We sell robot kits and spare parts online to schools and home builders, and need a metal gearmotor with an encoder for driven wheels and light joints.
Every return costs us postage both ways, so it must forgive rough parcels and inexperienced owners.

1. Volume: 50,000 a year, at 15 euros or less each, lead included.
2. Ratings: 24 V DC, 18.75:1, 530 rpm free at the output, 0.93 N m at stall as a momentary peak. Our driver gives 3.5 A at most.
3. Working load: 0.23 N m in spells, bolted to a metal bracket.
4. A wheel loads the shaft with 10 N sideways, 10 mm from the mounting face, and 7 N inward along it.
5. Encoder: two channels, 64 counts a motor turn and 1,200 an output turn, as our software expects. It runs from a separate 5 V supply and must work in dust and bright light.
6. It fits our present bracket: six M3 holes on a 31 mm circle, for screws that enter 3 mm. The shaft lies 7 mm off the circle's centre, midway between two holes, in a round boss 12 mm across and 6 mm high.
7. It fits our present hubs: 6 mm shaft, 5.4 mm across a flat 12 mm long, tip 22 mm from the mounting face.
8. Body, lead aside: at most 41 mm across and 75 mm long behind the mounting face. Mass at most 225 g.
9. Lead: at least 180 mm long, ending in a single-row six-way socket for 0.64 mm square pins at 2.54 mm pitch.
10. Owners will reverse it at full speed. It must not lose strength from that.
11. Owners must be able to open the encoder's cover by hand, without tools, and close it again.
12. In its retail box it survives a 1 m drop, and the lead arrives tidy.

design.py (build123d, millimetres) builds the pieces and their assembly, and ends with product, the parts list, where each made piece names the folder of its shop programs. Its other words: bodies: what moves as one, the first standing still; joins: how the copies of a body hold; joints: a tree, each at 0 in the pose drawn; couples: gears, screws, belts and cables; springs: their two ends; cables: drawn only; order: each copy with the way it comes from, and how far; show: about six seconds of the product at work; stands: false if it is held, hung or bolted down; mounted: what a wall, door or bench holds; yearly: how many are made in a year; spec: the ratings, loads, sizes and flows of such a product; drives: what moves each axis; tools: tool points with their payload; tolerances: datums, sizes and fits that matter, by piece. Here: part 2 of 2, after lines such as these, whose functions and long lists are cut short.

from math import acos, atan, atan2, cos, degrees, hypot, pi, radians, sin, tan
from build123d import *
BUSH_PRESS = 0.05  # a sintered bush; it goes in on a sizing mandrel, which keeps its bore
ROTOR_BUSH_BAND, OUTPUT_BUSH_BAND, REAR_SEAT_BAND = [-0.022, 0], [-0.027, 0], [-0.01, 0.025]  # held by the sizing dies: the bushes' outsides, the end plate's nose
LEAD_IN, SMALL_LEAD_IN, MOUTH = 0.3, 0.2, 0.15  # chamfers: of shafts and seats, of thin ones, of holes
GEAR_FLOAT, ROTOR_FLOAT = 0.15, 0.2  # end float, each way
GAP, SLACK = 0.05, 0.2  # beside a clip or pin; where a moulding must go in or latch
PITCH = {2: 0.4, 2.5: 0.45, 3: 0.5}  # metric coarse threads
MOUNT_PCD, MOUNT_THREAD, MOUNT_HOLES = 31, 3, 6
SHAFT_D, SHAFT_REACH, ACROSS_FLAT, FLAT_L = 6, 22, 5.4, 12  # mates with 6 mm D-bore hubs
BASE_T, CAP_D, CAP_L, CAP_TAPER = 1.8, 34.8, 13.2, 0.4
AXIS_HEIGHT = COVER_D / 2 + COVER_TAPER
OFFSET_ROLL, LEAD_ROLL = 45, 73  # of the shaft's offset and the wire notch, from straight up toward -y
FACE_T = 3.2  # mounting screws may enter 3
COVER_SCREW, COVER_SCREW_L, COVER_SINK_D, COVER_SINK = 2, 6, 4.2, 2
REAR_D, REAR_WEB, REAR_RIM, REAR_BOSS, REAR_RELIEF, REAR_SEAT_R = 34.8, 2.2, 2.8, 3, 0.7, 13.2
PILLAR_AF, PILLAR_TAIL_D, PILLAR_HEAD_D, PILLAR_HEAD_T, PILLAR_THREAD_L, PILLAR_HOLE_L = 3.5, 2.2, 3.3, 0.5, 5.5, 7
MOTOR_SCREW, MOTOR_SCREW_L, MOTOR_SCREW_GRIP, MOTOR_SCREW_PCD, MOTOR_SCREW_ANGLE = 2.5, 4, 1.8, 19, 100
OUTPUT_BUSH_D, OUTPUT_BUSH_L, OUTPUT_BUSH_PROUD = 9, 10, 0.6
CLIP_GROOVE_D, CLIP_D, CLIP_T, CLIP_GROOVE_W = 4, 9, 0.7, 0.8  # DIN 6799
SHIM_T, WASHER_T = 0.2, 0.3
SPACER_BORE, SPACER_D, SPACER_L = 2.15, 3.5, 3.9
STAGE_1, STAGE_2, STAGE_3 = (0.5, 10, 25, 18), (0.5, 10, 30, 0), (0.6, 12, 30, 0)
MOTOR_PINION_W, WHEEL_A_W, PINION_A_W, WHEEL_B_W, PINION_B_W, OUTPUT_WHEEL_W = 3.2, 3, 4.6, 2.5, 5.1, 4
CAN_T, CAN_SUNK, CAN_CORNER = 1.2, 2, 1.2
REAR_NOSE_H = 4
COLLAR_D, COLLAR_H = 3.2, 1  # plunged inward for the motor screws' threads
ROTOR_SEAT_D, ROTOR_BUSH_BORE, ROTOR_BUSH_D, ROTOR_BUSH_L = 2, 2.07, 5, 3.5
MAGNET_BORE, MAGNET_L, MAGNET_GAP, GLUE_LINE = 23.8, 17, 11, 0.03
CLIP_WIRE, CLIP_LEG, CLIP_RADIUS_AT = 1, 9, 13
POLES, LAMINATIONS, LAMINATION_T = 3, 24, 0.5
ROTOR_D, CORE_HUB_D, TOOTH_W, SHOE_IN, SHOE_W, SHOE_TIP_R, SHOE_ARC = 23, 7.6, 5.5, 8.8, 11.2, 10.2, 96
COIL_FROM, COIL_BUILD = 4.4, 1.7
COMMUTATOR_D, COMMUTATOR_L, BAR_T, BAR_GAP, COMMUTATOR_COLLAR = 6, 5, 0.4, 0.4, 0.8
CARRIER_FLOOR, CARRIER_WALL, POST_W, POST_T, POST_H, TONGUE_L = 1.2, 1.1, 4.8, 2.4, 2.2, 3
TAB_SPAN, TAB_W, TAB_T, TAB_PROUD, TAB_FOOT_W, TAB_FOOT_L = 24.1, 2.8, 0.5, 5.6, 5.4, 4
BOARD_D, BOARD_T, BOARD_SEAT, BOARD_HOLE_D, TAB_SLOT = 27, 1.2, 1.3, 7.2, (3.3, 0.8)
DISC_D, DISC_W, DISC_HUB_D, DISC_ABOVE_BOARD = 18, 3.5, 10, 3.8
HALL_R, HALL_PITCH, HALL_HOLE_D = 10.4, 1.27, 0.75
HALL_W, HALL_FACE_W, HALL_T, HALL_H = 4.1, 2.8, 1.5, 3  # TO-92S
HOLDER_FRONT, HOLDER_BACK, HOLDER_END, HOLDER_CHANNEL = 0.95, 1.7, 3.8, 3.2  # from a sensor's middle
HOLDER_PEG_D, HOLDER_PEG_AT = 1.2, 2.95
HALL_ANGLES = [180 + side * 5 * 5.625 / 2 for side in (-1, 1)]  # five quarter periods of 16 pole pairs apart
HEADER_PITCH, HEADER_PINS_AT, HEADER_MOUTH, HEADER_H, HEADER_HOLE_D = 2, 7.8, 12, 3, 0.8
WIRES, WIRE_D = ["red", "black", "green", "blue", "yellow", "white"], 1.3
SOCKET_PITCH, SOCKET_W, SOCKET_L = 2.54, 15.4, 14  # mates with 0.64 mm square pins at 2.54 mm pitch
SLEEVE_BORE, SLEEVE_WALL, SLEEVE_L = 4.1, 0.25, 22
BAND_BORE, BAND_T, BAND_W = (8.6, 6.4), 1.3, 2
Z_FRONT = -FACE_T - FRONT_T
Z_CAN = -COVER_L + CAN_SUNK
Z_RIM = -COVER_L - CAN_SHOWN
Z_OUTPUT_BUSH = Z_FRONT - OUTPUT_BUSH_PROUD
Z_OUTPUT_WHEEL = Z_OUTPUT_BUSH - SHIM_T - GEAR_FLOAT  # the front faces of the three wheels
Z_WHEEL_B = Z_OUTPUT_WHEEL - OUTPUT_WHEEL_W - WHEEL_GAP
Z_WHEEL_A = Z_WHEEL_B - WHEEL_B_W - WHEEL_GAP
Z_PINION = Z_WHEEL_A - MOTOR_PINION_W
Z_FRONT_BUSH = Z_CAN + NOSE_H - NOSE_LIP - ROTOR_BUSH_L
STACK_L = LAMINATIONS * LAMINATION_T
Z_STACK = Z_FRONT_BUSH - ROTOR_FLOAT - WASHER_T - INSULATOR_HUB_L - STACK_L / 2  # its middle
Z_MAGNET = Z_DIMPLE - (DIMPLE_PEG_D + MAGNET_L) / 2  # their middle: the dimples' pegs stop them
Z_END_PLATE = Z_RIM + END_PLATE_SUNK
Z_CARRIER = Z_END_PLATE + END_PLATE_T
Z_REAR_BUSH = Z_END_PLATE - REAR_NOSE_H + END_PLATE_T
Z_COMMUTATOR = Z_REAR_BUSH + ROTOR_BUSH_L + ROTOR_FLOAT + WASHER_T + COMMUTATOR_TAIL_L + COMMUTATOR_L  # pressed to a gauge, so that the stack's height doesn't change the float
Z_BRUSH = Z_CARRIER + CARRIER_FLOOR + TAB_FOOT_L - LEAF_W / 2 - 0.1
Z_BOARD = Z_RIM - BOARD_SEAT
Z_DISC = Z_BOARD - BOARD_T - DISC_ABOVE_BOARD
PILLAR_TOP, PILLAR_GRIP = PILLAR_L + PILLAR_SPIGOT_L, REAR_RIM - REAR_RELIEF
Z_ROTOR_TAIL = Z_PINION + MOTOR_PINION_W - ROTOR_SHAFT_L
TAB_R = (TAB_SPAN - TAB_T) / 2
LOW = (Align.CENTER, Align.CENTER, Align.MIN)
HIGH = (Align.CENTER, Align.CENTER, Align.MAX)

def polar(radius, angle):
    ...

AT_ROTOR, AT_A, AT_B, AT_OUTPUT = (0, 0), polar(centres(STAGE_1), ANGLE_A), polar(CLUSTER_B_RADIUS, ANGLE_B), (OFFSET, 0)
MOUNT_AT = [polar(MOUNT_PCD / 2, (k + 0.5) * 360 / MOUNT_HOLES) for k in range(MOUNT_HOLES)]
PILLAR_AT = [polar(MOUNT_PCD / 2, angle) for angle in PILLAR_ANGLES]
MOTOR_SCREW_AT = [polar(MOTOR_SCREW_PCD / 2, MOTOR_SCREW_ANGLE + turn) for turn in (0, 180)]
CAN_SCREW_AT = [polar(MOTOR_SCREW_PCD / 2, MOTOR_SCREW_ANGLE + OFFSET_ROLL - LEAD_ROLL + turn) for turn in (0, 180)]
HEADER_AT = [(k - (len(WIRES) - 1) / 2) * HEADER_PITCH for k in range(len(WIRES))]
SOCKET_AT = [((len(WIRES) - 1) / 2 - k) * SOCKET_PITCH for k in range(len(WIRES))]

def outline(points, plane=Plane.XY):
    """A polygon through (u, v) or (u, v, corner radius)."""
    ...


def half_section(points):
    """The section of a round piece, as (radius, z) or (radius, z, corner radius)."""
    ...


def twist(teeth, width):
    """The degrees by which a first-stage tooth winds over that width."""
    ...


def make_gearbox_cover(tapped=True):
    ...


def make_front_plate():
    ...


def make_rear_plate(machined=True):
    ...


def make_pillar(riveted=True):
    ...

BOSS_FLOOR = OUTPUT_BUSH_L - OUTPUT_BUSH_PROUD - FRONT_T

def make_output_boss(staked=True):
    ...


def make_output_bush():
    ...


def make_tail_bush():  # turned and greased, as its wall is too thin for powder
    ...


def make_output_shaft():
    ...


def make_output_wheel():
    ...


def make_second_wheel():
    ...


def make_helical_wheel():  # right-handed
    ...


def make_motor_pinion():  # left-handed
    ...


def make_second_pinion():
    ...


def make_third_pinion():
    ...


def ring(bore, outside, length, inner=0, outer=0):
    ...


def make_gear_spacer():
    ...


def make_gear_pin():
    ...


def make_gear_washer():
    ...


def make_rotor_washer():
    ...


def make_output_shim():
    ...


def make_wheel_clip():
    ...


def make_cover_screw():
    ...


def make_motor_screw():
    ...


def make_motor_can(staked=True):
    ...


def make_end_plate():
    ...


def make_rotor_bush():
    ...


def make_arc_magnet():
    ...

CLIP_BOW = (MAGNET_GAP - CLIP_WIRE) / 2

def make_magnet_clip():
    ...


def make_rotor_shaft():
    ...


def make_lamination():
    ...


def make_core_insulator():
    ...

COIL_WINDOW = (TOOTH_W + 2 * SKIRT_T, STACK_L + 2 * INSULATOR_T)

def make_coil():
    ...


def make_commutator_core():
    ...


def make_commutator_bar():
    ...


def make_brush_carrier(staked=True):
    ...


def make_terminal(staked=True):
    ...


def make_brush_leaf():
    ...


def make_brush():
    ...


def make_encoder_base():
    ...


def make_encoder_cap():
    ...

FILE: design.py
HALL_HOLES = [[(Rot(0, 0, angle) * Pos(HALL_R, k * HALL_PITCH)).position for k in (-1, 0, 1)] for angle in HALL_ANGLES]
HOLDER_PEGS = [(Rot(0, 0, angle) * Pos(HALL_R, side * HOLDER_PEG_AT)).position for angle, side in zip(HALL_ANGLES, (-1, 1))]
HALL_SEAT = DISC_ABOVE_BOARD + (DISC_W - HALL_H) / 2  # above the board: the sensors stand level with the magnet


def make_encoder_board():
    with BuildPart() as board:
        with BuildSketch():
            Circle(BOARD_D / 2)
            Circle(BOARD_HOLE_D / 2, mode=Mode.SUBTRACT)
            with GridLocations(0, 2 * TAB_R, 1, 2):
                SlotOverall(*TAB_SLOT, mode=Mode.SUBTRACT)
            with Locations(*[(HEADER_PINS_AT, y) for y in HEADER_AT]):
                Circle(HEADER_HOLE_D / 2, mode=Mode.SUBTRACT)
            with Locations(*HALL_HOLES[0], *HALL_HOLES[1]):
                Circle(HALL_HOLE_D / 2, mode=Mode.SUBTRACT)
            with Locations(*HOLDER_PEGS):
                Circle(HOLDER_PEG_D / 2, mode=Mode.SUBTRACT)
        extrude(amount=BOARD_T)
    return board.part


def hall_section(play):
    """A sensor's body across its leads, its marked face toward -x."""
    t, w, face = HALL_T / 2 + play, HALL_W / 2 + play, HALL_FACE_W / 2 + play / 2
    return outline([(t, -w), (t, w), (-play / 2, w), (-t, face), (-t, -face), (-play / 2, -w)])


def make_hall_sensor():
    with BuildPart() as sensor:
        extrude(Pos(0, 0, HALL_SEAT) * hall_section(0), HALL_H, dir=(0, 0, 1))
        with Locations((0, 0, HALL_SEAT)):
            with GridLocations(0, HALL_PITCH, 1, 3):
                Box(0.4, 0.45, HALL_SEAT + BOARD_T + 0.7, align=HIGH)
    return sensor.part


def make_sensor_holder():  # its dovetail pockets set the sensors' height, gap and spacing
    front, back, top, half = HALL_R - HOLDER_FRONT, HALL_R + HOLDER_BACK, HALL_SEAT + HALL_H, (HALL_ANGLES[1] - HALL_ANGLES[0]) / 2
    end = [Vector(r, HOLDER_END).rotate(Axis.Z, HALL_ANGLES[1]) for r in (front, back)]
    plan = [(-front / cos(radians(half)), 0), *[(at.X, at.Y) for at in end], (-back / cos(radians(half)), 0), *[(at.X, -at.Y) for at in end[::-1]]]
    places = [Rot(0, 0, angle) * Pos(HALL_R, 0) for angle in HALL_ANGLES]
    block, pocket, mouth = outline(plan[::-1]), hall_section(GAP), hall_section(GAP + SMALL_LEAD_IN)
    with BuildPart() as holder:
        with BuildSketch():
            add(block)
        extrude(amount=top, taper=0.5)
        with BuildSketch():
            with Locations(*places):
                with Locations((0.35, 0)):
                    Rectangle(2, HOLDER_CHANNEL, align=(Align.MAX, Align.CENTER))  # for the leads
        extrude(amount=top, taper=-0.5, mode=Mode.SUBTRACT)
        for shape, depth, taper in ((pocket, HALL_H, 0), (mouth, 2 * SMALL_LEAD_IN, 30)):
            with BuildSketch(Plane.XY.offset(top)):
                with Locations(*places):
                    add(shape)
            extrude(amount=-depth, taper=taper, mode=Mode.SUBTRACT)
        with Locations(*HOLDER_PEGS):
            Cylinder((HOLDER_PEG_D - GAP) / 2, BOARD_T, align=HIGH)  # they locate it, and the soldered sensors hold it down
            with Locations((0, 0, -BOARD_T)):
                Cone(HOLDER_PEG_D / 2 - SMALL_LEAD_IN, (HOLDER_PEG_D - GAP) / 2, LEAD_IN, align=HIGH)
    return holder.part


def make_board_connector():
    back = HEADER_PINS_AT - 1
    with BuildPart() as connector:
        with Locations((back, 0, 0)):
            Box(HEADER_MOUTH - back, (len(WIRES) + 0.4) * HEADER_PITCH, HEADER_H, align=(Align.MIN, Align.CENTER, Align.MIN))
        with Locations(*[(HEADER_MOUTH, y, HEADER_H / 2) for y in HEADER_AT]):
            Box(4, WIRE_D + 0.2, WIRE_D + 0.4, mode=Mode.SUBTRACT)
        with Locations(*[(HEADER_PINS_AT, y, 0) for y in HEADER_AT]):
            Box(0.5, 0.5, BOARD_T + 0.7, align=HIGH)
    return connector.part


HUB_FLANGE_D, HUB_FLANGE_T = DISC_HUB_D + 1.5, 0.5


def make_disc_hub():
    bore, r = ROTOR_SEAT_D / 2, DISC_HUB_D / 2 - GLUE_LINE
    with BuildPart() as hub:
        revolve(half_section([(bore, -HUB_FLANGE_T), (HUB_FLANGE_D / 2, -HUB_FLANGE_T), (HUB_FLANGE_D / 2, 0), (r, 0), (r, DISC_W - LEAD_IN), (r - LEAD_IN, DISC_W),
                              (bore + SMALL_LEAD_IN, DISC_W), (bore, DISC_W - SMALL_LEAD_IN)]), Axis.Z)
    return hub.part


def make_ring_magnet():
    return ring(DISC_HUB_D, DISC_D, DISC_W, outer=0.2)


# ======== Lead


def make_socket_housing():
    with BuildPart() as housing:
        Box(SOCKET_W, SOCKET_PITCH, SOCKET_L, align=LOW)
        with Locations(*[(x, 0, 0) for x in SOCKET_AT]):
            Box(1.8, 1.8, SOCKET_L - 1, align=LOW, mode=Mode.SUBTRACT)
            Box(1, 1, SOCKET_L, align=LOW, mode=Mode.SUBTRACT)
        with BuildSketch(Plane.XY.offset(SOCKET_L)):
            with Locations(*[(x, 0) for x in SOCKET_AT]):
                Rectangle(1.8, 1.8)
        extrude(amount=-0.6, taper=35, mode=Mode.SUBTRACT)  # lead-ins for the pins
        with Locations((0, SOCKET_PITCH / 2, 7)):
            Box(SOCKET_W, 0.5, 4, mode=Mode.SUBTRACT)  # the step at the latches
        with Locations(*[(x, SOCKET_PITCH / 2, 8.2) for x in SOCKET_AT]):
            Box(1.5, 1.2, 1.6, mode=Mode.SUBTRACT)
    return housing.part


def make_socket_contact():
    with BuildPart() as contact:
        Box(1.8, 1.8, 10, align=LOW)
        Box(1.4, 1.4, 10, align=LOW, mode=Mode.SUBTRACT)
    return contact.part


def make_sleeve():
    return ring(SLEEVE_BORE, SLEEVE_BORE + 2 * SLEEVE_WALL, SLEEVE_L)


def make_band():
    wide, high = BAND_BORE[0] / 2, BAND_BORE[1] / 2
    with BuildPart() as band:
        for shift, lean, more in ((-0.8, (9, 4, 0), 0), (0.9, (-7, -4, 0), 0.15)):  # two turns that cross
            with BuildPart(mode=Mode.PRIVATE) as turn:
                with BuildSketch():
                    Ellipse(wide + BAND_T + more, high + BAND_T + more)
                    Ellipse(wide + more, high + more, mode=Mode.SUBTRACT)
                extrude(amount=BAND_W / 2, both=True)
                chamfer(turn.edges().filter_by(GeomType.ELLIPSE).filter_by(lambda edge: abs(edge.center().Z) > 0.1), 0.25)
            with Locations(Pos(0, 0, shift) * Rot(*lean)):
                add(turn.part)
        with BuildSketch(Plane((-wide - BAND_T, 0.3, 0.2), x_dir=(1, 0, 0.3), z_dir=(0, 1, 0))):
            RectangleRounded(2.6, BAND_W, 0.6)  # the twist between them
        extrude(amount=1.1, both=True)
    return band.part


# ======== Places


def frame(roll):
    return Plane((0, 0, AXIS_HEIGHT), x_dir=(0, -sin(radians(roll)), cos(radians(roll))), z_dir=(1, 0, 0)).location


GEARBOX, MOTOR = frame(OFFSET_ROLL), frame(LEAD_ROLL)
FLIP = Rot(180, 0, 0)
CLIP = MOTOR * Pos(0, -CLIP_RADIUS_AT, Z_MAGNET + (CLIP_BOW - CLIP_LEG) / 2)
BOARD = MOTOR * Pos(0, 0, Z_BOARD) * FLIP
SOCKET = Plane((-16.5, -40.7, 12.6), x_dir=(-0.36, -0.31, -0.88), z_dir=(0.92, 0, -0.376)).location
SLEEVE = Plane((-14, -45, 16.5), x_dir=(0.31, 0.95, 0), z_dir=(-0.95, 0.31, -0.07)).location
BAND = Plane((-41, -33, 12.5), x_dir=(0.4, 0.855, 0.33), z_dir=(0.91, -0.41, -0.04)).location


def in_gearbox(at, z, turn=0):
    return GEARBOX * Pos(*at, z) * Rot(0, 0, turn)


def in_motor(z, turn=0):
    return MOTOR * Pos(0, 0, z) * Rot(0, 0, turn)


def meshed(pinion_at, wheel_at, stage):
    """The turns at which a pinion's tooth stands in its wheel's gap."""
    toward = degrees(atan2(wheel_at[1] - pinion_at[1], wheel_at[0] - pinion_at[0]))
    return toward, toward + 180 + 180 / stage[2]


TURN_PINION, TURN_WHEEL_A = meshed(AT_ROTOR, AT_A, STAGE_1)
TURN_PINION += twist(STAGE_1[1], Z_WHEEL_A - WHEEL_A_W - Z_PINION)
TURN_PINION_A, TURN_WHEEL_B = meshed(AT_A, AT_B, STAGE_2)
TURN_PINION_B, TURN_IN_MESH = meshed(AT_B, AT_OUTPUT, STAGE_3)
TURN_OUTPUT = -OFFSET_ROLL
TURN_PINION_B -= (TURN_OUTPUT - TURN_IN_MESH) * STAGE_3[2] / STAGE_3[1]
ROTOR_TURN = 30  # each brush stands on one bar
POLE_TURNS = [ROTOR_TURN + k * 360 / POLES for k in range(POLES)]

# The coiled lead: each wire's place in the sleeve, its way from the notch to the sleeve, and from the sleeve to the socket.
COILED = {
    "red": (300, [(-54.3, -20.1, 17), (-53.3, -22.9, 10.8), (-49.2, -24.9, 8), (-41.7, -32.1, 7.1), (-32.5, -39.5, 4.9), (-22.3, -45.7, 3.9), (-12.9, -49.6, 6), (-8.4, -49.7, 9.7), (-8.1, -47.3, 14.7)],
            [(-40.1, -34, 14.5), (-51.9, -31.9, 14.3), (-61, -26.8, 13.6), (-64.4, -22.7, 14.8), (-63.4, -19.8, 19.4), (-57.9, -21.4, 23.2), (-51.7, -24.1, 20.9), (-45.9, -26.6, 14.6), (-37.9, -32.2, 11.5), (-30.1, -38.4, 10)]),
    "black": (240, [(-55.7, -20.1, 18.5), (-54.4, -20.9, 13), (-51.5, -22.8, 10.6), (-44.6, -31.2, 10.1), (-38.9, -35.9, 9.9), (-31.9, -42, 5.9), (-22.1, -48.2, 4.4), (-14.2, -51.7, 6), (-8.6, -52, 10.5), (-8.6, -49.3, 15.4)],
              [(-40.9, -34.8, 13.5), (-48.4, -34.7, 14.2), (-57, -33.7, 14.8), (-65.4, -27.8, 14.2), (-68.1, -22.9, 13.6), (-65.1, -19.2, 12.8), (-59.9, -21.2, 12.6), (-48.3, -28.4, 13.2), (-39.1, -33.2, 12), (-28.4, -38.5, 11.4)]),
    "green": (0, [(-57.2, -18.7, 19.5), (-54.1, -19.9, 14.7), (-49.6, -24.8, 11.3), (-41.6, -31.9, 10.3), (-33.9, -38.3, 8.3), (-24.1, -44.1, 5.5), (-14.2, -47.4, 5.2), (-9.3, -47.4, 8.3), (-8.9, -45.5, 13.7)],
              [(-41.9, -36, 12.9), (-50.8, -34.4, 12.4), (-60.1, -30.2, 12.2), (-66.1, -24.1, 12.6), (-66.1, -20.6, 14.8), (-61.9, -19.7, 17.9), (-55.6, -23.5, 18.5), (-46.6, -27.7, 15.3), (-38.1, -32.5, 12.9), (-27.6, -37.7, 12.9)]),
    "blue": (180, [(-57.3, -18.8, 22), (-55.1, -22.8, 14.7), (-48.8, -27.6, 11), (-42.9, -34.3, 10.5), (-34.4, -39.8, 9.7), (-26.2, -47.7, 8.1), (-18, -53.8, 8.2), (-11.3, -53.4, 10.4), (-9.8, -50.4, 13.1)],
             [(-40.6, -36.8, 11.8), (-49.9, -31.6, 10.7), (-61.9, -25.9, 8.8), (-67.7, -21.8, 9.8), (-69.1, -20.9, 13.6), (-65.1, -23.5, 18.7), (-57.5, -27.9, 19.9), (-48.5, -31, 16), (-40.2, -32.9, 13.5), (-28.7, -37.1, 14.3)]),
    "yellow": (60, [(-55.4, -17.9, 23.5), (-51.5, -21.8, 14.8), (-45.7, -27.3, 11.6), (-36.5, -34.3, 9.8), (-26.1, -41.1, 5.5), (-16.7, -45.2, 3.4), (-10.2, -46.1, 6.3), (-9.5, -45.1, 11.9)],
               [(-42.2, -33.2, 12.6), (-51.5, -28.7, 11.8), (-61.8, -22.7, 9.9), (-67.1, -18.6, 11.6), (-67, -18.4, 17), (-62.4, -21.5, 21.5), (-55.1, -26.2, 21.6), (-46.5, -29.1, 16.6), (-37.1, -32.4, 14.4), (-26.4, -37.7, 16.1)]),
    "white": (120, [(-57.6, -17.9, 26.2), (-56, -21.6, 18.8), (-50.9, -24.8, 13), (-44.8, -30.6, 11.6), (-35.6, -37.7, 11), (-27.7, -41.4, 9.3), (-18.3, -45.6, 6.3), (-11.5, -46.6, 8.1), (-10.3, -46.2, 12)],
              [(-41.3, -34.9, 11.9), (-49, -30.4, 11.1), (-59.5, -24.7, 8.8), (-66.9, -19.9, 9.1), (-69, -18.7, 12.4), (-67.1, -20.1, 17.3), (-60.6, -24.7, 20.9), (-53, -28.8, 19.9), (-43.9, -31.2, 15.3), (-35.6, -34.6, 15.3), (-25.7, -38.1, 17.9)]),
}


def point(place, *at):
    return list((place * Pos(*at)).position)


def heading(place, *way):
    return list((place * Pos(*way)).position - place.position)


def lead_wire(k, colour):
    seat, first, second = COILED[colour]
    x, y = polar((SLEEVE_BORE - WIRE_D) / 2 - GAP, seat)
    board = [(point(BOARD, r, HEADER_AT[k], BOARD_T + HEADER_H / 2), heading(BOARD, 1, 0, 0)) for r in (HEADER_MOUTH - 2, HEADER_MOUTH + 3)]
    sleeve = [(point(SLEEVE, x, y, z), heading(SLEEVE, 0, 0, 1)) for z in (0, SLEEVE_L)]
    socket = [(point(SOCKET, SOCKET_AT[k], 0, z), heading(SOCKET, 0, 0, 1)) for z in (-1, 4)]
    way = board + [(at, None) for at in first] + sleeve + [(at, None) for at in second] + socket
    through = []
    for n, (at, along) in enumerate(way):
        if along is None:
            before, after = Vector(at) - Vector(way[n - 1][0]), Vector(way[n + 1][0]) - Vector(at)
            along = list((before.normalized() * after.length + after.normalized() * before.length).normalized())
        through.append(["housing", list(at), along])
    return {"d": WIRE_D, "finish": f"{colour} plastic", "through": through}


def coil_end(turn, side):
    """One end of a coil, on its way to the tang beside it."""
    pole, bar = in_motor(0, turn), in_motor(Z_COMMUTATOR, turn + side * 180 / POLES)
    start = point(pole, COIL_FROM + 0.6, side * TOOTH_W / 2, Z_STACK - COIL_WINDOW[1] / 2 - COIL_BUILD)
    end = point(bar, COMMUTATOR_D / 2 + 1.2, -side * 0.2, -COMMUTATOR_COLLAR)
    return {"d": 0.16, "finish": "copper", "through": [["rotor", start, heading(pole, -0.3, side * 0.5, -1)], ["rotor", end, heading(pole, -0.7, side * 0.4, -0.8)]]}


if __name__ == "__main__":
    pillar, cover_screw, motor_screw, gear_pin, gear_spacer, gear_washer = make_pillar(), make_cover_screw(), make_motor_screw(), make_gear_pin(), make_gear_spacer(), make_gear_washer()
    rotor_bush, rotor_washer, arc_magnet, lamination, core_insulator = make_rotor_bush(), make_rotor_washer(), make_arc_magnet(), make_lamination(), make_core_insulator()
    coil, commutator_bar, terminal, brush_leaf, brush = make_coil(), make_commutator_bar(), make_terminal(), make_brush_leaf(), make_brush()
    hall_sensor, socket_contact = make_hall_sensor(), make_socket_contact()
    assembly = Compound(children=[
        GEARBOX * make_gearbox_cover(),  # Gearbox cover-1
        *[in_gearbox(at, -COVER_SINK, 20) * cover_screw for at in PILLAR_AT],  # Cover screw
        in_gearbox(AT_ROTOR, Z_FRONT) * make_front_plate(),  # Front plate-1
        in_gearbox(AT_OUTPUT, -FACE_T) * make_output_boss(),  # Output boss-1
        in_gearbox(AT_OUTPUT, Z_OUTPUT_BUSH + OUTPUT_BUSH_L) * FLIP * make_output_bush(),  # Output bush-1
        in_gearbox(AT_ROTOR, Z_CAN) * make_rear_plate(),  # Rear plate-1
        *[in_gearbox(at, Z_CAN + REAR_RIM) * pillar for at in PILLAR_AT],  # Pillar
        *[in_gearbox(at, Z_CAN + MOTOR_SCREW_GRIP) * motor_screw for at in MOTOR_SCREW_AT],  # Motor screw
        in_gearbox(AT_OUTPUT, Z_CAN + REAR_BOSS) * make_tail_bush(),  # Tail bush-1
        *[in_gearbox(at, Z_CAN) * gear_pin for at in (AT_A, AT_B)],  # Gear pin
        in_gearbox(AT_A, Z_CAN + REAR_BOSS) * gear_washer,  # Gear washer-1
        in_gearbox(AT_B, Z_FRONT - WASHER_T) * gear_washer,  # Gear washer-2
        in_gearbox(AT_A, Z_FRONT - SPACER_L) * gear_spacer,  # Gear spacer-1
        in_gearbox(AT_B, Z_CAN + REAR_BOSS) * gear_spacer,  # Gear spacer-2
        in_gearbox(AT_OUTPUT, Z_OUTPUT_WHEEL, TURN_OUTPUT) * make_output_shaft(),  # Output shaft-1
        in_gearbox(AT_OUTPUT, Z_OUTPUT_WHEEL) * make_output_shim(),  # Output shim-1
        in_gearbox(AT_OUTPUT, Z_OUTPUT_WHEEL - OUTPUT_WHEEL_W, TURN_OUTPUT) * make_output_wheel(),  # Output wheel-1
        in_gearbox(AT_OUTPUT, Z_OUTPUT_WHEEL - OUTPUT_WHEEL_W - CLIP_T - GAP, TURN_OUTPUT) * make_wheel_clip(),  # Wheel clip-1
        in_gearbox(AT_B, Z_WHEEL_B, TURN_PINION_B) * make_third_pinion(),  # Third pinion-1
        in_gearbox(AT_B, Z_WHEEL_B - WHEEL_B_W, TURN_WHEEL_B) * make_second_wheel(),  # Second wheel-1
        in_gearbox(AT_A, Z_WHEEL_A, TURN_PINION_A) * make_second_pinion(),  # Second pinion-1
        in_gearbox(AT_A, Z_WHEEL_A - WHEEL_A_W, TURN_WHEEL_A) * make_helical_wheel(),  # Helical wheel-1
        in_gearbox(AT_ROTOR, Z_PINION, TURN_PINION) * make_motor_pinion(),  # Motor pinion-1
        in_motor(Z_CAN) * make_motor_can(),  # Motor can-1
        in_motor(Z_FRONT_BUSH + ROTOR_BUSH_L) * FLIP * rotor_bush,  # Rotor bush-1
        in_motor(Z_REAR_BUSH) * rotor_bush,  # Rotor bush-2
        *[in_motor(Z_MAGNET, turn) * arc_magnet for turn in (0, 180)],  # Arc magnet
        CLIP * make_magnet_clip(),  # Magnet clip-1
        in_motor(Z_ROTOR_TAIL) * make_rotor_shaft(),  # Rotor shaft-1
        *[in_motor(Z_STACK - STACK_L / 2 + k * LAMINATION_T, ROTOR_TURN) * lamination for k in range(LAMINATIONS)],  # Lamination
        in_motor(Z_STACK + STACK_L / 2, ROTOR_TURN) * core_insulator,  # Core insulator-1
        in_motor(Z_STACK - STACK_L / 2, ROTOR_TURN) * FLIP * core_insulator,  # Core insulator-2
        *[in_motor(Z_STACK, turn) * coil for turn in POLE_TURNS],  # Coil
        in_motor(Z_COMMUTATOR, ROTOR_TURN) * make_commutator_core(),  # Commutator core-1
        *[in_motor(Z_COMMUTATOR, turn + 180 / POLES) * commutator_bar for turn in POLE_TURNS],  # Commutator bar
        *[in_motor(z) * rotor_washer for z in (Z_FRONT_BUSH - ROTOR_FLOAT - WASHER_T, Z_REAR_BUSH + ROTOR_BUSH_L + ROTOR_FLOAT)],  # Rotor washer
        in_motor(Z_END_PLATE) * FLIP * make_end_plate(),  # End plate-1
        in_motor(Z_CARRIER) * make_brush_carrier(),  # Brush carrier-1
        *[in_motor(Z_CARRIER + CARRIER_FLOOR, turn) * Pos(0, TAB_SPAN / 2, 0) * Rot(90, 0, 0) * terminal for turn in (0, 180)],  # Terminal
        *[in_motor(Z_BRUSH, turn) * Pos(-TAB_FOOT_W / 2, TAB_R - TAB_T / 2, 0) * Rot(90, 0, 0) * brush_leaf for turn in (0, 180)],  # Brush leaf
        *[in_motor(Z_BRUSH, turn) * brush for turn in (0, 180)],  # Brush
        in_motor(Z_RIM) * make_encoder_base(),  # Encoder base-1
        BOARD * make_encoder_board(),  # Encoder board-1
        BOARD * Pos(0, 0, BOARD_T) * make_sensor_holder(),  # Sensor holder-1
        *[BOARD * Rot(0, 0, angle) * Pos(HALL_R, 0, BOARD_T) * hall_sensor for angle in HALL_ANGLES],  # Hall sensor
        BOARD * Pos(0, 0, BOARD_T) * make_board_connector(),  # Board connector-1
        in_motor(Z_DISC) * FLIP * make_disc_hub(),  # Disc hub-1
        in_motor(Z_DISC) * FLIP * make_ring_magnet(),  # Ring magnet-1
        in_motor(Z_RIM - BASE_T) * make_encoder_cap(),  # Encoder cap-1
        SOCKET * make_socket_housing(),  # Socket housing-1
        *[SOCKET * Pos(x, 0, SOCKET_L - 11) * socket_contact for x in SOCKET_AT],  # Socket contact
        SLEEVE * make_sleeve(),  # Sleeve-1
        BAND * make_band(),  # Band-1
    ])


def copies(name, count):
    return [f"{name}-{k + 1}" for k in range(count)]


def made(name, material, finish, **more):
    return {name: {"folder": name.lower().replace(" ", "_"), "material": material, "finish": finish, **more}}


def female(d, places, z0, z1):
    return [{"male": False, "d": d, "pitch": PITCH[d], "from": [*at, z0], "to": [*at, z1]} for at in places]


def put(names, way=None, travel=30, **more):
    return {"put": [names] if isinstance(names, str) else names, **({"from": way, "travel": travel} if way else {}), **more}


def hinge(name, at):
    return {"name": name, "type": "hinge", "on": "housing", "moves": name, "at": point(GEARBOX, *at, 0), "axis": FRONT}


FRONT, REAR = [1, 0, 0], [-1, 0, 0]
RATIO = STAGE_1[2] / STAGE_1[1] * STAGE_2[2] / STAGE_2[1] * STAGE_3[2] / STAGE_3[1]
STALL_TORQUE, FREE_RPM = 0.93, 530
COMMUTATOR = f"three-bar commutator {COMMUTATOR_D} x {COMMUTATOR_L} for a 2 mm shaft"
SOCKET_NAME = "crimp socket 1x6, 2.54 mm pitch, 3 A"
LAMINATION_COPIES = copies("Lamination", LAMINATIONS)

product = {
    "name": f"37 mm metal gearmotor with encoder, {RATIO:g}:1, 24 V",
    "yearly": 50000,
    "pieces": {
        **made("Gearbox cover", "zinc", "#b4b3ae blasted zinc", threads=female(MOUNT_THREAD, MOUNT_AT, 0, -FACE_T)),
        **made("Front plate", "steel DC01", "zinc steel"),
        **made("Rear plate", "zinc", "zinc"),

        **made("Pillar", "brass C260", "brass", set=True, threads=female(COVER_SCREW, [(0, 0)], PILLAR_TOP, PILLAR_TOP - PILLAR_THREAD_L)),
        **made("Output boss", "stainless steel 304", "stainless steel", set=True),
        **made("Output bush", "sintered bronze", "bronze"),
        **made("Tail bush", "phosphor bronze", "bronze"),
        **made("Output shaft", "stainless steel 303", "stainless steel"),
        **made("Output wheel", "sintered steel", "dark steel"),
        **made("Third pinion", "case-hardening steel 16MnCr5", "dark steel"),
        **made("Second wheel", "sintered steel", "dark steel"),
        **made("Second pinion", "case-hardening steel 16MnCr5", "dark steel"),
        **made("Helical wheel", "brass C360", "brass"),
        **made("Motor pinion", "alloy steel 42CrMo4", "steel"),
        **made("Gear pin", "bearing steel 100Cr6", "steel"),
        **made("Gear spacer", "brass C360", "brass"),
        **made("Motor can", "steel DC01", "zinc steel", set=True, threads=female(MOTOR_SCREW, CAN_SCREW_AT, 0, -CAN_T - COLLAR_H)),
        **made("End plate", "steel DC01", "zinc steel"),
        **made("Rotor bush", "sintered bronze", "bronze"),
        **made("Magnet clip", "spring steel", "steel", flexible=True),
        **made("Rotor shaft", "stainless steel 420", "stainless steel"),
        **made("Lamination", "electrical steel M400-50A", "dark steel"),
        **made("Core insulator", "PA6-GF30", "white plastic"),
        **made("Brush carrier", "PA6-GF30 V0", "black plastic", set=True),
        **made("Terminal", "brass C260", "tin", set=True),
        **made("Brush leaf", "phosphor bronze", "bronze", flexible=True),
        **made("Encoder base", "ABS", "#2b2a2f plastic"),
        **made("Encoder cap", "ABS", "#2b2a2f plastic"),
        **made("Encoder board", "FR4", "green"),
        **made("Sensor holder", "PA6-GF30", "black plastic"),
        **made("Disc hub", "brass C360", "brass"),
        # The M2 screws go in at 0.15 N m and the M2.5 at 0.3, with medium-strength thread locker, which isn't listed
        "Cover screw": {"bought": f"ISO7045 M{COVER_SCREW}x{COVER_SCREW_L}"},
        "Motor screw": {"bought": f"ISO7045 M{MOTOR_SCREW}x{MOTOR_SCREW_L}"},
        "Wheel clip": {"bought": f"DIN6799 {CLIP_GROOVE_D}"},
        "Gear washer": {"bought": "ISO7089 M2"},
        "Rotor washer": {"bought": "NYLON M2"},
        "Output shim": {"bought": "shim washer DIN 988 6 x 12 x 0.2", "material": "spring steel", "finish": "steel", "grams": 0.13},
        # A motor grade, which keeps its magnetism when the host reverses the drive at full speed
        "Arc magnet": {"bought": "ferrite arc magnet Y30H-1, 32 x 23.8 x 17", "material": "ferrite", "finish": "dark grey", "grams": 10.9},
        # The wire is bought and wound in place
        "Coil": {"bought": "enamelled copper wire 0.14 mm, 200 turns, 10.6 ohm", "material": "copper", "finish": "copper", "grams": 1.31},
        "Commutator core": {"bought": COMMUTATOR, "material": "PBT-GF30", "finish": "brown plastic", "grams": 0.14},
        "Commutator bar": {"bought": COMMUTATOR, "material": "copper", "finish": "copper", "grams": 0.1},
        "Brush": {"bought": "copper-graphite brush 2 x 2.4 x 4 with tinned back, 3 A", "material": "copper-graphite", "finish": "dark grey", "grams": 0.08},
        "Ring magnet": {"bought": "bonded ferrite ring magnet 18 x 10 x 3.5, 16 pole pairs", "material": "ferrite", "finish": "black", "grams": 2.2},
        "Hall sensor": {"bought": "Hall latch TO-92S, open drain, switches within 4.5 mT, 3.5 to 24 V, 3 mA", "material": "epoxy", "finish": "black plastic", "grams": 0.1},
        "Board connector": {"bought": "board-in crimp connector, 6 ways, 2 mm pitch, side entry, 3 A", "material": "PA6", "finish": "white plastic", "grams": 0.5},
        "Socket housing": {"bought": SOCKET_NAME, "material": "PA6", "finish": "black plastic", "grams": 0.35},
        "Socket contact": {"bought": SOCKET_NAME, "material": "phosphor bronze", "finish": "tin", "grams": 0.08},
        "Sleeve": {"bought": "heat-shrink sleeve 6.4 x 22", "material": "PVC", "finish": "#333236 plastic", "grams": 0.1},
        "Band": {"bought": "rubber band 16 x 2 x 1.3, in two turns", "material": "rubber", "finish": "#e9a91e rubber", "grams": 0.1},
    },
    "bodies": {
        "housing": ["Gearbox cover-1"],
        "output": ["Output shaft-1", "Output wheel-1", "Wheel clip-1", "Output shim-1"],
        "cluster B": ["Third pinion-1", "Second wheel-1"],
        "cluster A": ["Second pinion-1", "Helical wheel-1"],
        "rotor": ["Rotor shaft-1", *LAMINATION_COPIES, *copies("Core insulator", 2), *copies("Coil", POLES), "Commutator core-1", *copies("Commutator bar", POLES),
                  *copies("Rotor washer", 2), "Motor pinion-1", "Disc hub-1", "Ring magnet-1"],
    },
    "joins": [
        ["Output boss-1", "Front plate-1", "stake"], ["Output bush-1", "Output boss-1", "press"], ["Tail bush-1", "Rear plate-1", "glue"],
        *[[pillar, "Rear plate-1", "stake"] for pillar in copies("Pillar", 3)],
        *[[pin, "Rear plate-1", "press"] for pin in copies("Gear pin", 2)],
        ["Output wheel-1", "Output shaft-1", "glue"], ["Wheel clip-1", "Output shaft-1", "snap"],
        ["Second wheel-1", "Third pinion-1", "press"], ["Helical wheel-1", "Second pinion-1", "press"],
        *[[name, "Rotor shaft-1", "press"] for name in [*LAMINATION_COPIES, "Commutator core-1", "Motor pinion-1", "Disc hub-1"]],
        *[[below, above, "press"] for below, above in zip(LAMINATION_COPIES, LAMINATION_COPIES[1:])],
        *[[coil, insulator, "tie"] for coil in copies("Coil", POLES) for insulator in copies("Core insulator", 2)],
        ["Ring magnet-1", "Disc hub-1", "glue"],
        ["Rotor bush-1", "Motor can-1", "press"], ["Rotor bush-2", "End plate-1", "press"], ["Motor can-1", "End plate-1", "stake"], ["Brush carrier-1", "End plate-1", "stake"],
        *[[magnet, "Motor can-1", "glue"] for magnet in copies("Arc magnet", 2)],
        *[join for k in (1, 2) for join in ([f"Terminal-{k}", "Brush carrier-1", "stake"], [f"Terminal-{k}", f"Brush leaf-{k}", "stake"],
                                            [f"Brush-{k}", f"Brush leaf-{k}", "solder"], [f"Terminal-{k}", "Encoder board-1", "solder"],
                                            [f"Hall sensor-{k}", "Encoder board-1", "solder"])],
        ["Board connector-1", "Encoder board-1", "solder"], ["Encoder cap-1", "Encoder base-1", "snap"],
    ],
    "joints": [hinge("output", AT_OUTPUT), hinge("cluster B", AT_B), hinge("cluster A", AT_A), hinge("rotor", AT_ROTOR)],
    "couples": [
        {"follows": "cluster B", "drive": "output", "ratio": -STAGE_3[2] / STAGE_3[1], "between": ["Third pinion-1", "Output wheel-1"]},
        {"follows": "cluster A", "drive": "cluster B", "ratio": -STAGE_2[2] / STAGE_2[1], "between": ["Second pinion-1", "Second wheel-1"]},
        {"follows": "rotor", "drive": "cluster A", "ratio": -STAGE_1[2] / STAGE_1[1], "between": ["Motor pinion-1", "Helical wheel-1"]},
    ],
    "springs": [{"copy": "Magnet clip-1", "from": ["housing", point(CLIP, -CLIP_BOW, 0, CLIP_LEG)], "to": ["housing", point(CLIP, CLIP_BOW, 0, CLIP_LEG)]}],
    "drives": [{"joint": "output", "by": ["Arc magnet-1", "Lamination-12"], "rated": round(STALL_TORQUE / 4, 2), "peak": STALL_TORQUE, "speed": FREE_RPM * 6, "brake": False}],
    "tools": [{"on": "Output shaft-1", "at": point(GEARBOX, *AT_OUTPUT, SHAFT_REACH - FLAT_L), "payload_kg": 1}],  # the radial load of a wheel
    # Motor rail: 24 V from the host's H-bridge, 0.1 A free and 3 A stalled; red and black wires, board connector, tracks, terminals, leaves, brushes, bars, coils in delta.
    # Sensor rail: 3.5 to 20 V from the host, 10 mA; blue (plus) and green (ground) wires to both Hall latches.
    # Signals: channel A on yellow and channel B on white, pulled up on the board, to the host's counter.
    # Each wire's crimp grips its insulation too, and takes the pull on the lead. The coils' ends are fused to the tangs.
    # The host limits the current and its stop circuit cuts the motor rail; the unit has no brake, fuse or button.
    "cables": [lead_wire(k, colour) for k, colour in enumerate(WIRES)] + [coil_end(turn, side) for turn in POLE_TURNS for side in (-1, 1)],
    "order": [
        put("Motor can-1"),
        put("Rotor bush-1", REAR, 40),
        put(copies("Arc magnet", 2), REAR, 35),
        put("Magnet clip-1", REAR, 35),
        {"group": "armature", "steps": [
            put("Rotor shaft-1"),
            {"group": "stack", "steps": [put("Lamination-1"), *[put(name, FRONT, 2) for name in LAMINATION_COPIES[1:]]]},  # the blanking die does this
            put("@stack", FRONT, 30),  # in one stroke, to the fixture's stop
            put("Core insulator-1", FRONT, 25), put("Core insulator-2", REAR, 35),
            put(["Commutator core-1", *copies("Commutator bar", POLES)], REAR, 25),
            put(copies("Coil", POLES), in_place="wound"),
            put("Rotor washer-1", FRONT, 15), put("Rotor washer-2", REAR, 20)]},
        put("@armature", REAR, 45),
        {"group": "end bell", "steps": [
            put("Brush carrier-1"),
            *[step for k in (1, 2) for step in (
                {"group": f"brush arm {k}", "steps": [put(f"Terminal-{k}"), put(f"Brush leaf-{k}", heading(MOTOR, 0, 2 * k - 3, 0), 5), put(f"Brush-{k}", heading(MOTOR, 2 * k - 3, 0, 0), 5)]},
                put(f"@brush arm {k}", FRONT, 20))],
            {"group": "bushed plate", "steps": [put("End plate-1"), put("Rotor bush-2", FRONT, 8)]},
            put("@bushed plate", REAR, 15)]},
        put("@end bell", REAR, 30),  # the leaves are held apart through the spreader holes
        put("Motor pinion-1", FRONT, 8),  # with the shaft's tail on an anvil
        put("Encoder base-1", REAR, 16),
        {"group": "board", "steps": [put("Encoder board-1"), put("Sensor holder-1", REAR, 4), put([*copies("Hall sensor", 2), "Board connector-1"], REAR, 12)]},
        put("@board", REAR, 16),
        {"group": "disc", "steps": [put("Disc hub-1"), put("Ring magnet-1", REAR, 6)]},
        put("@disc", REAR, 8),  # with the pinion end on an anvil, so before the gearbox
        {"group": "frame", "steps": [put("Rear plate-1"), put(copies("Pillar", 3), FRONT, 8), put(copies("Gear pin", 2), FRONT, 8), put("Tail bush-1", FRONT, 8)]},
        put("@frame", FRONT, 15),
        put(copies("Motor screw", 2), FRONT, 22),
        put(["Gear washer-1", "Gear spacer-2"], FRONT, 16),
        {"group": "first cluster", "steps": [put("Second pinion-1"), put("Helical wheel-1", REAR, 6)]},
        put("@first cluster", FRONT, 16, lead=360 * WHEEL_A_W / twist(STAGE_1[2], WHEEL_A_W), at=point(GEARBOX, *AT_A, 0)),
        {"group": "second cluster", "steps": [put("Third pinion-1"), put("Second wheel-1", REAR, 6)]},
        put("@second cluster", FRONT, 14),
        put(["Gear spacer-1", "Gear washer-2"], FRONT, 8),
        {"group": "spindle", "steps": [put("Output shaft-1"), put("Output wheel-1", REAR, 16), put("Wheel clip-1", heading(in_gearbox(AT_OUTPUT, 0, TURN_OUTPUT), -1, 0, 0), 10), put("Output shim-1", FRONT, 30)]},
        put("@spindle", FRONT, 20),
        {"group": "bearing plate", "steps": [put("Front plate-1"), put("Output boss-1", FRONT, 6), put("Output bush-1", REAR, 14)]},
        put("@bearing plate", FRONT, 32),
        put("Gearbox cover-1", FRONT, 48),
        put(copies("Cover screw", 3), FRONT, 12),
        put("Encoder cap-1", REAR, 14),
        put("Sleeve-1", heading(SLEEVE, 0, 0, 1), 4),  # sleeve and socket go onto the straight lead, which is coiled afterwards
        put(["Socket housing-1", *copies("Socket contact", len(WIRES))], heading(SOCKET, 0, 0, 1), 10),
        put("Band-1", in_place="tied"),
    ],
    "show": [{"move": {"output": 360}, "seconds": 3, "steady": True}, {"move": {"output": 90}, "seconds": 1.5}, {"move": {"output": 180}, "seconds": 0.75}, {"move": {"output": 0}, "seconds": 1}],
    "stands": False,
    "mounted": ["Gearbox cover-1"],  # by the six M3 holes of its face
    "tolerances": {  # the bushes' press fits
        "Rotor bush": {"features": [{"at": [(ROTOR_BUSH_D + BUSH_PRESS) / 2, 0, ROTOR_BUSH_L / 2], "size": ROTOR_BUSH_BAND}]},
        "End plate": {"features": [{"at": [ROTOR_BUSH_D / 2, 0, REAR_NOSE_H / 2], "size": REAR_SEAT_BAND}]},
        "Output bush": {"features": [{"at": [(OUTPUT_BUSH_D + BUSH_PRESS) / 2, 0, OUTPUT_BUSH_L / 2], "size": OUTPUT_BUSH_BAND}]},
        "Output boss": {"features": [{"at": [OUTPUT_BUSH_D / 2, 0, BOSS_FLOOR / 2], "size": "H7"}]},
    },
    "spec": {
        "grams": 200,
        "volts": 24,
        "mates": [["Gearbox cover-1", "M3"], ["Gearbox cover-1", "PCD 31"]],
        "loads": [{"joint": "output", "newton_metres": STALL_TORQUE},
                  {"on": "Output shaft-1", "newtons": 10, "way": [0, 0, -1], "at": point(GEARBOX, *AT_OUTPUT, SHAFT_REACH - FLAT_L)},
                  {"on": "Output shaft-1", "newtons": 7, "way": REAR, "at": point(GEARBOX, *AT_OUTPUT, SHAFT_REACH)}],
    },
}
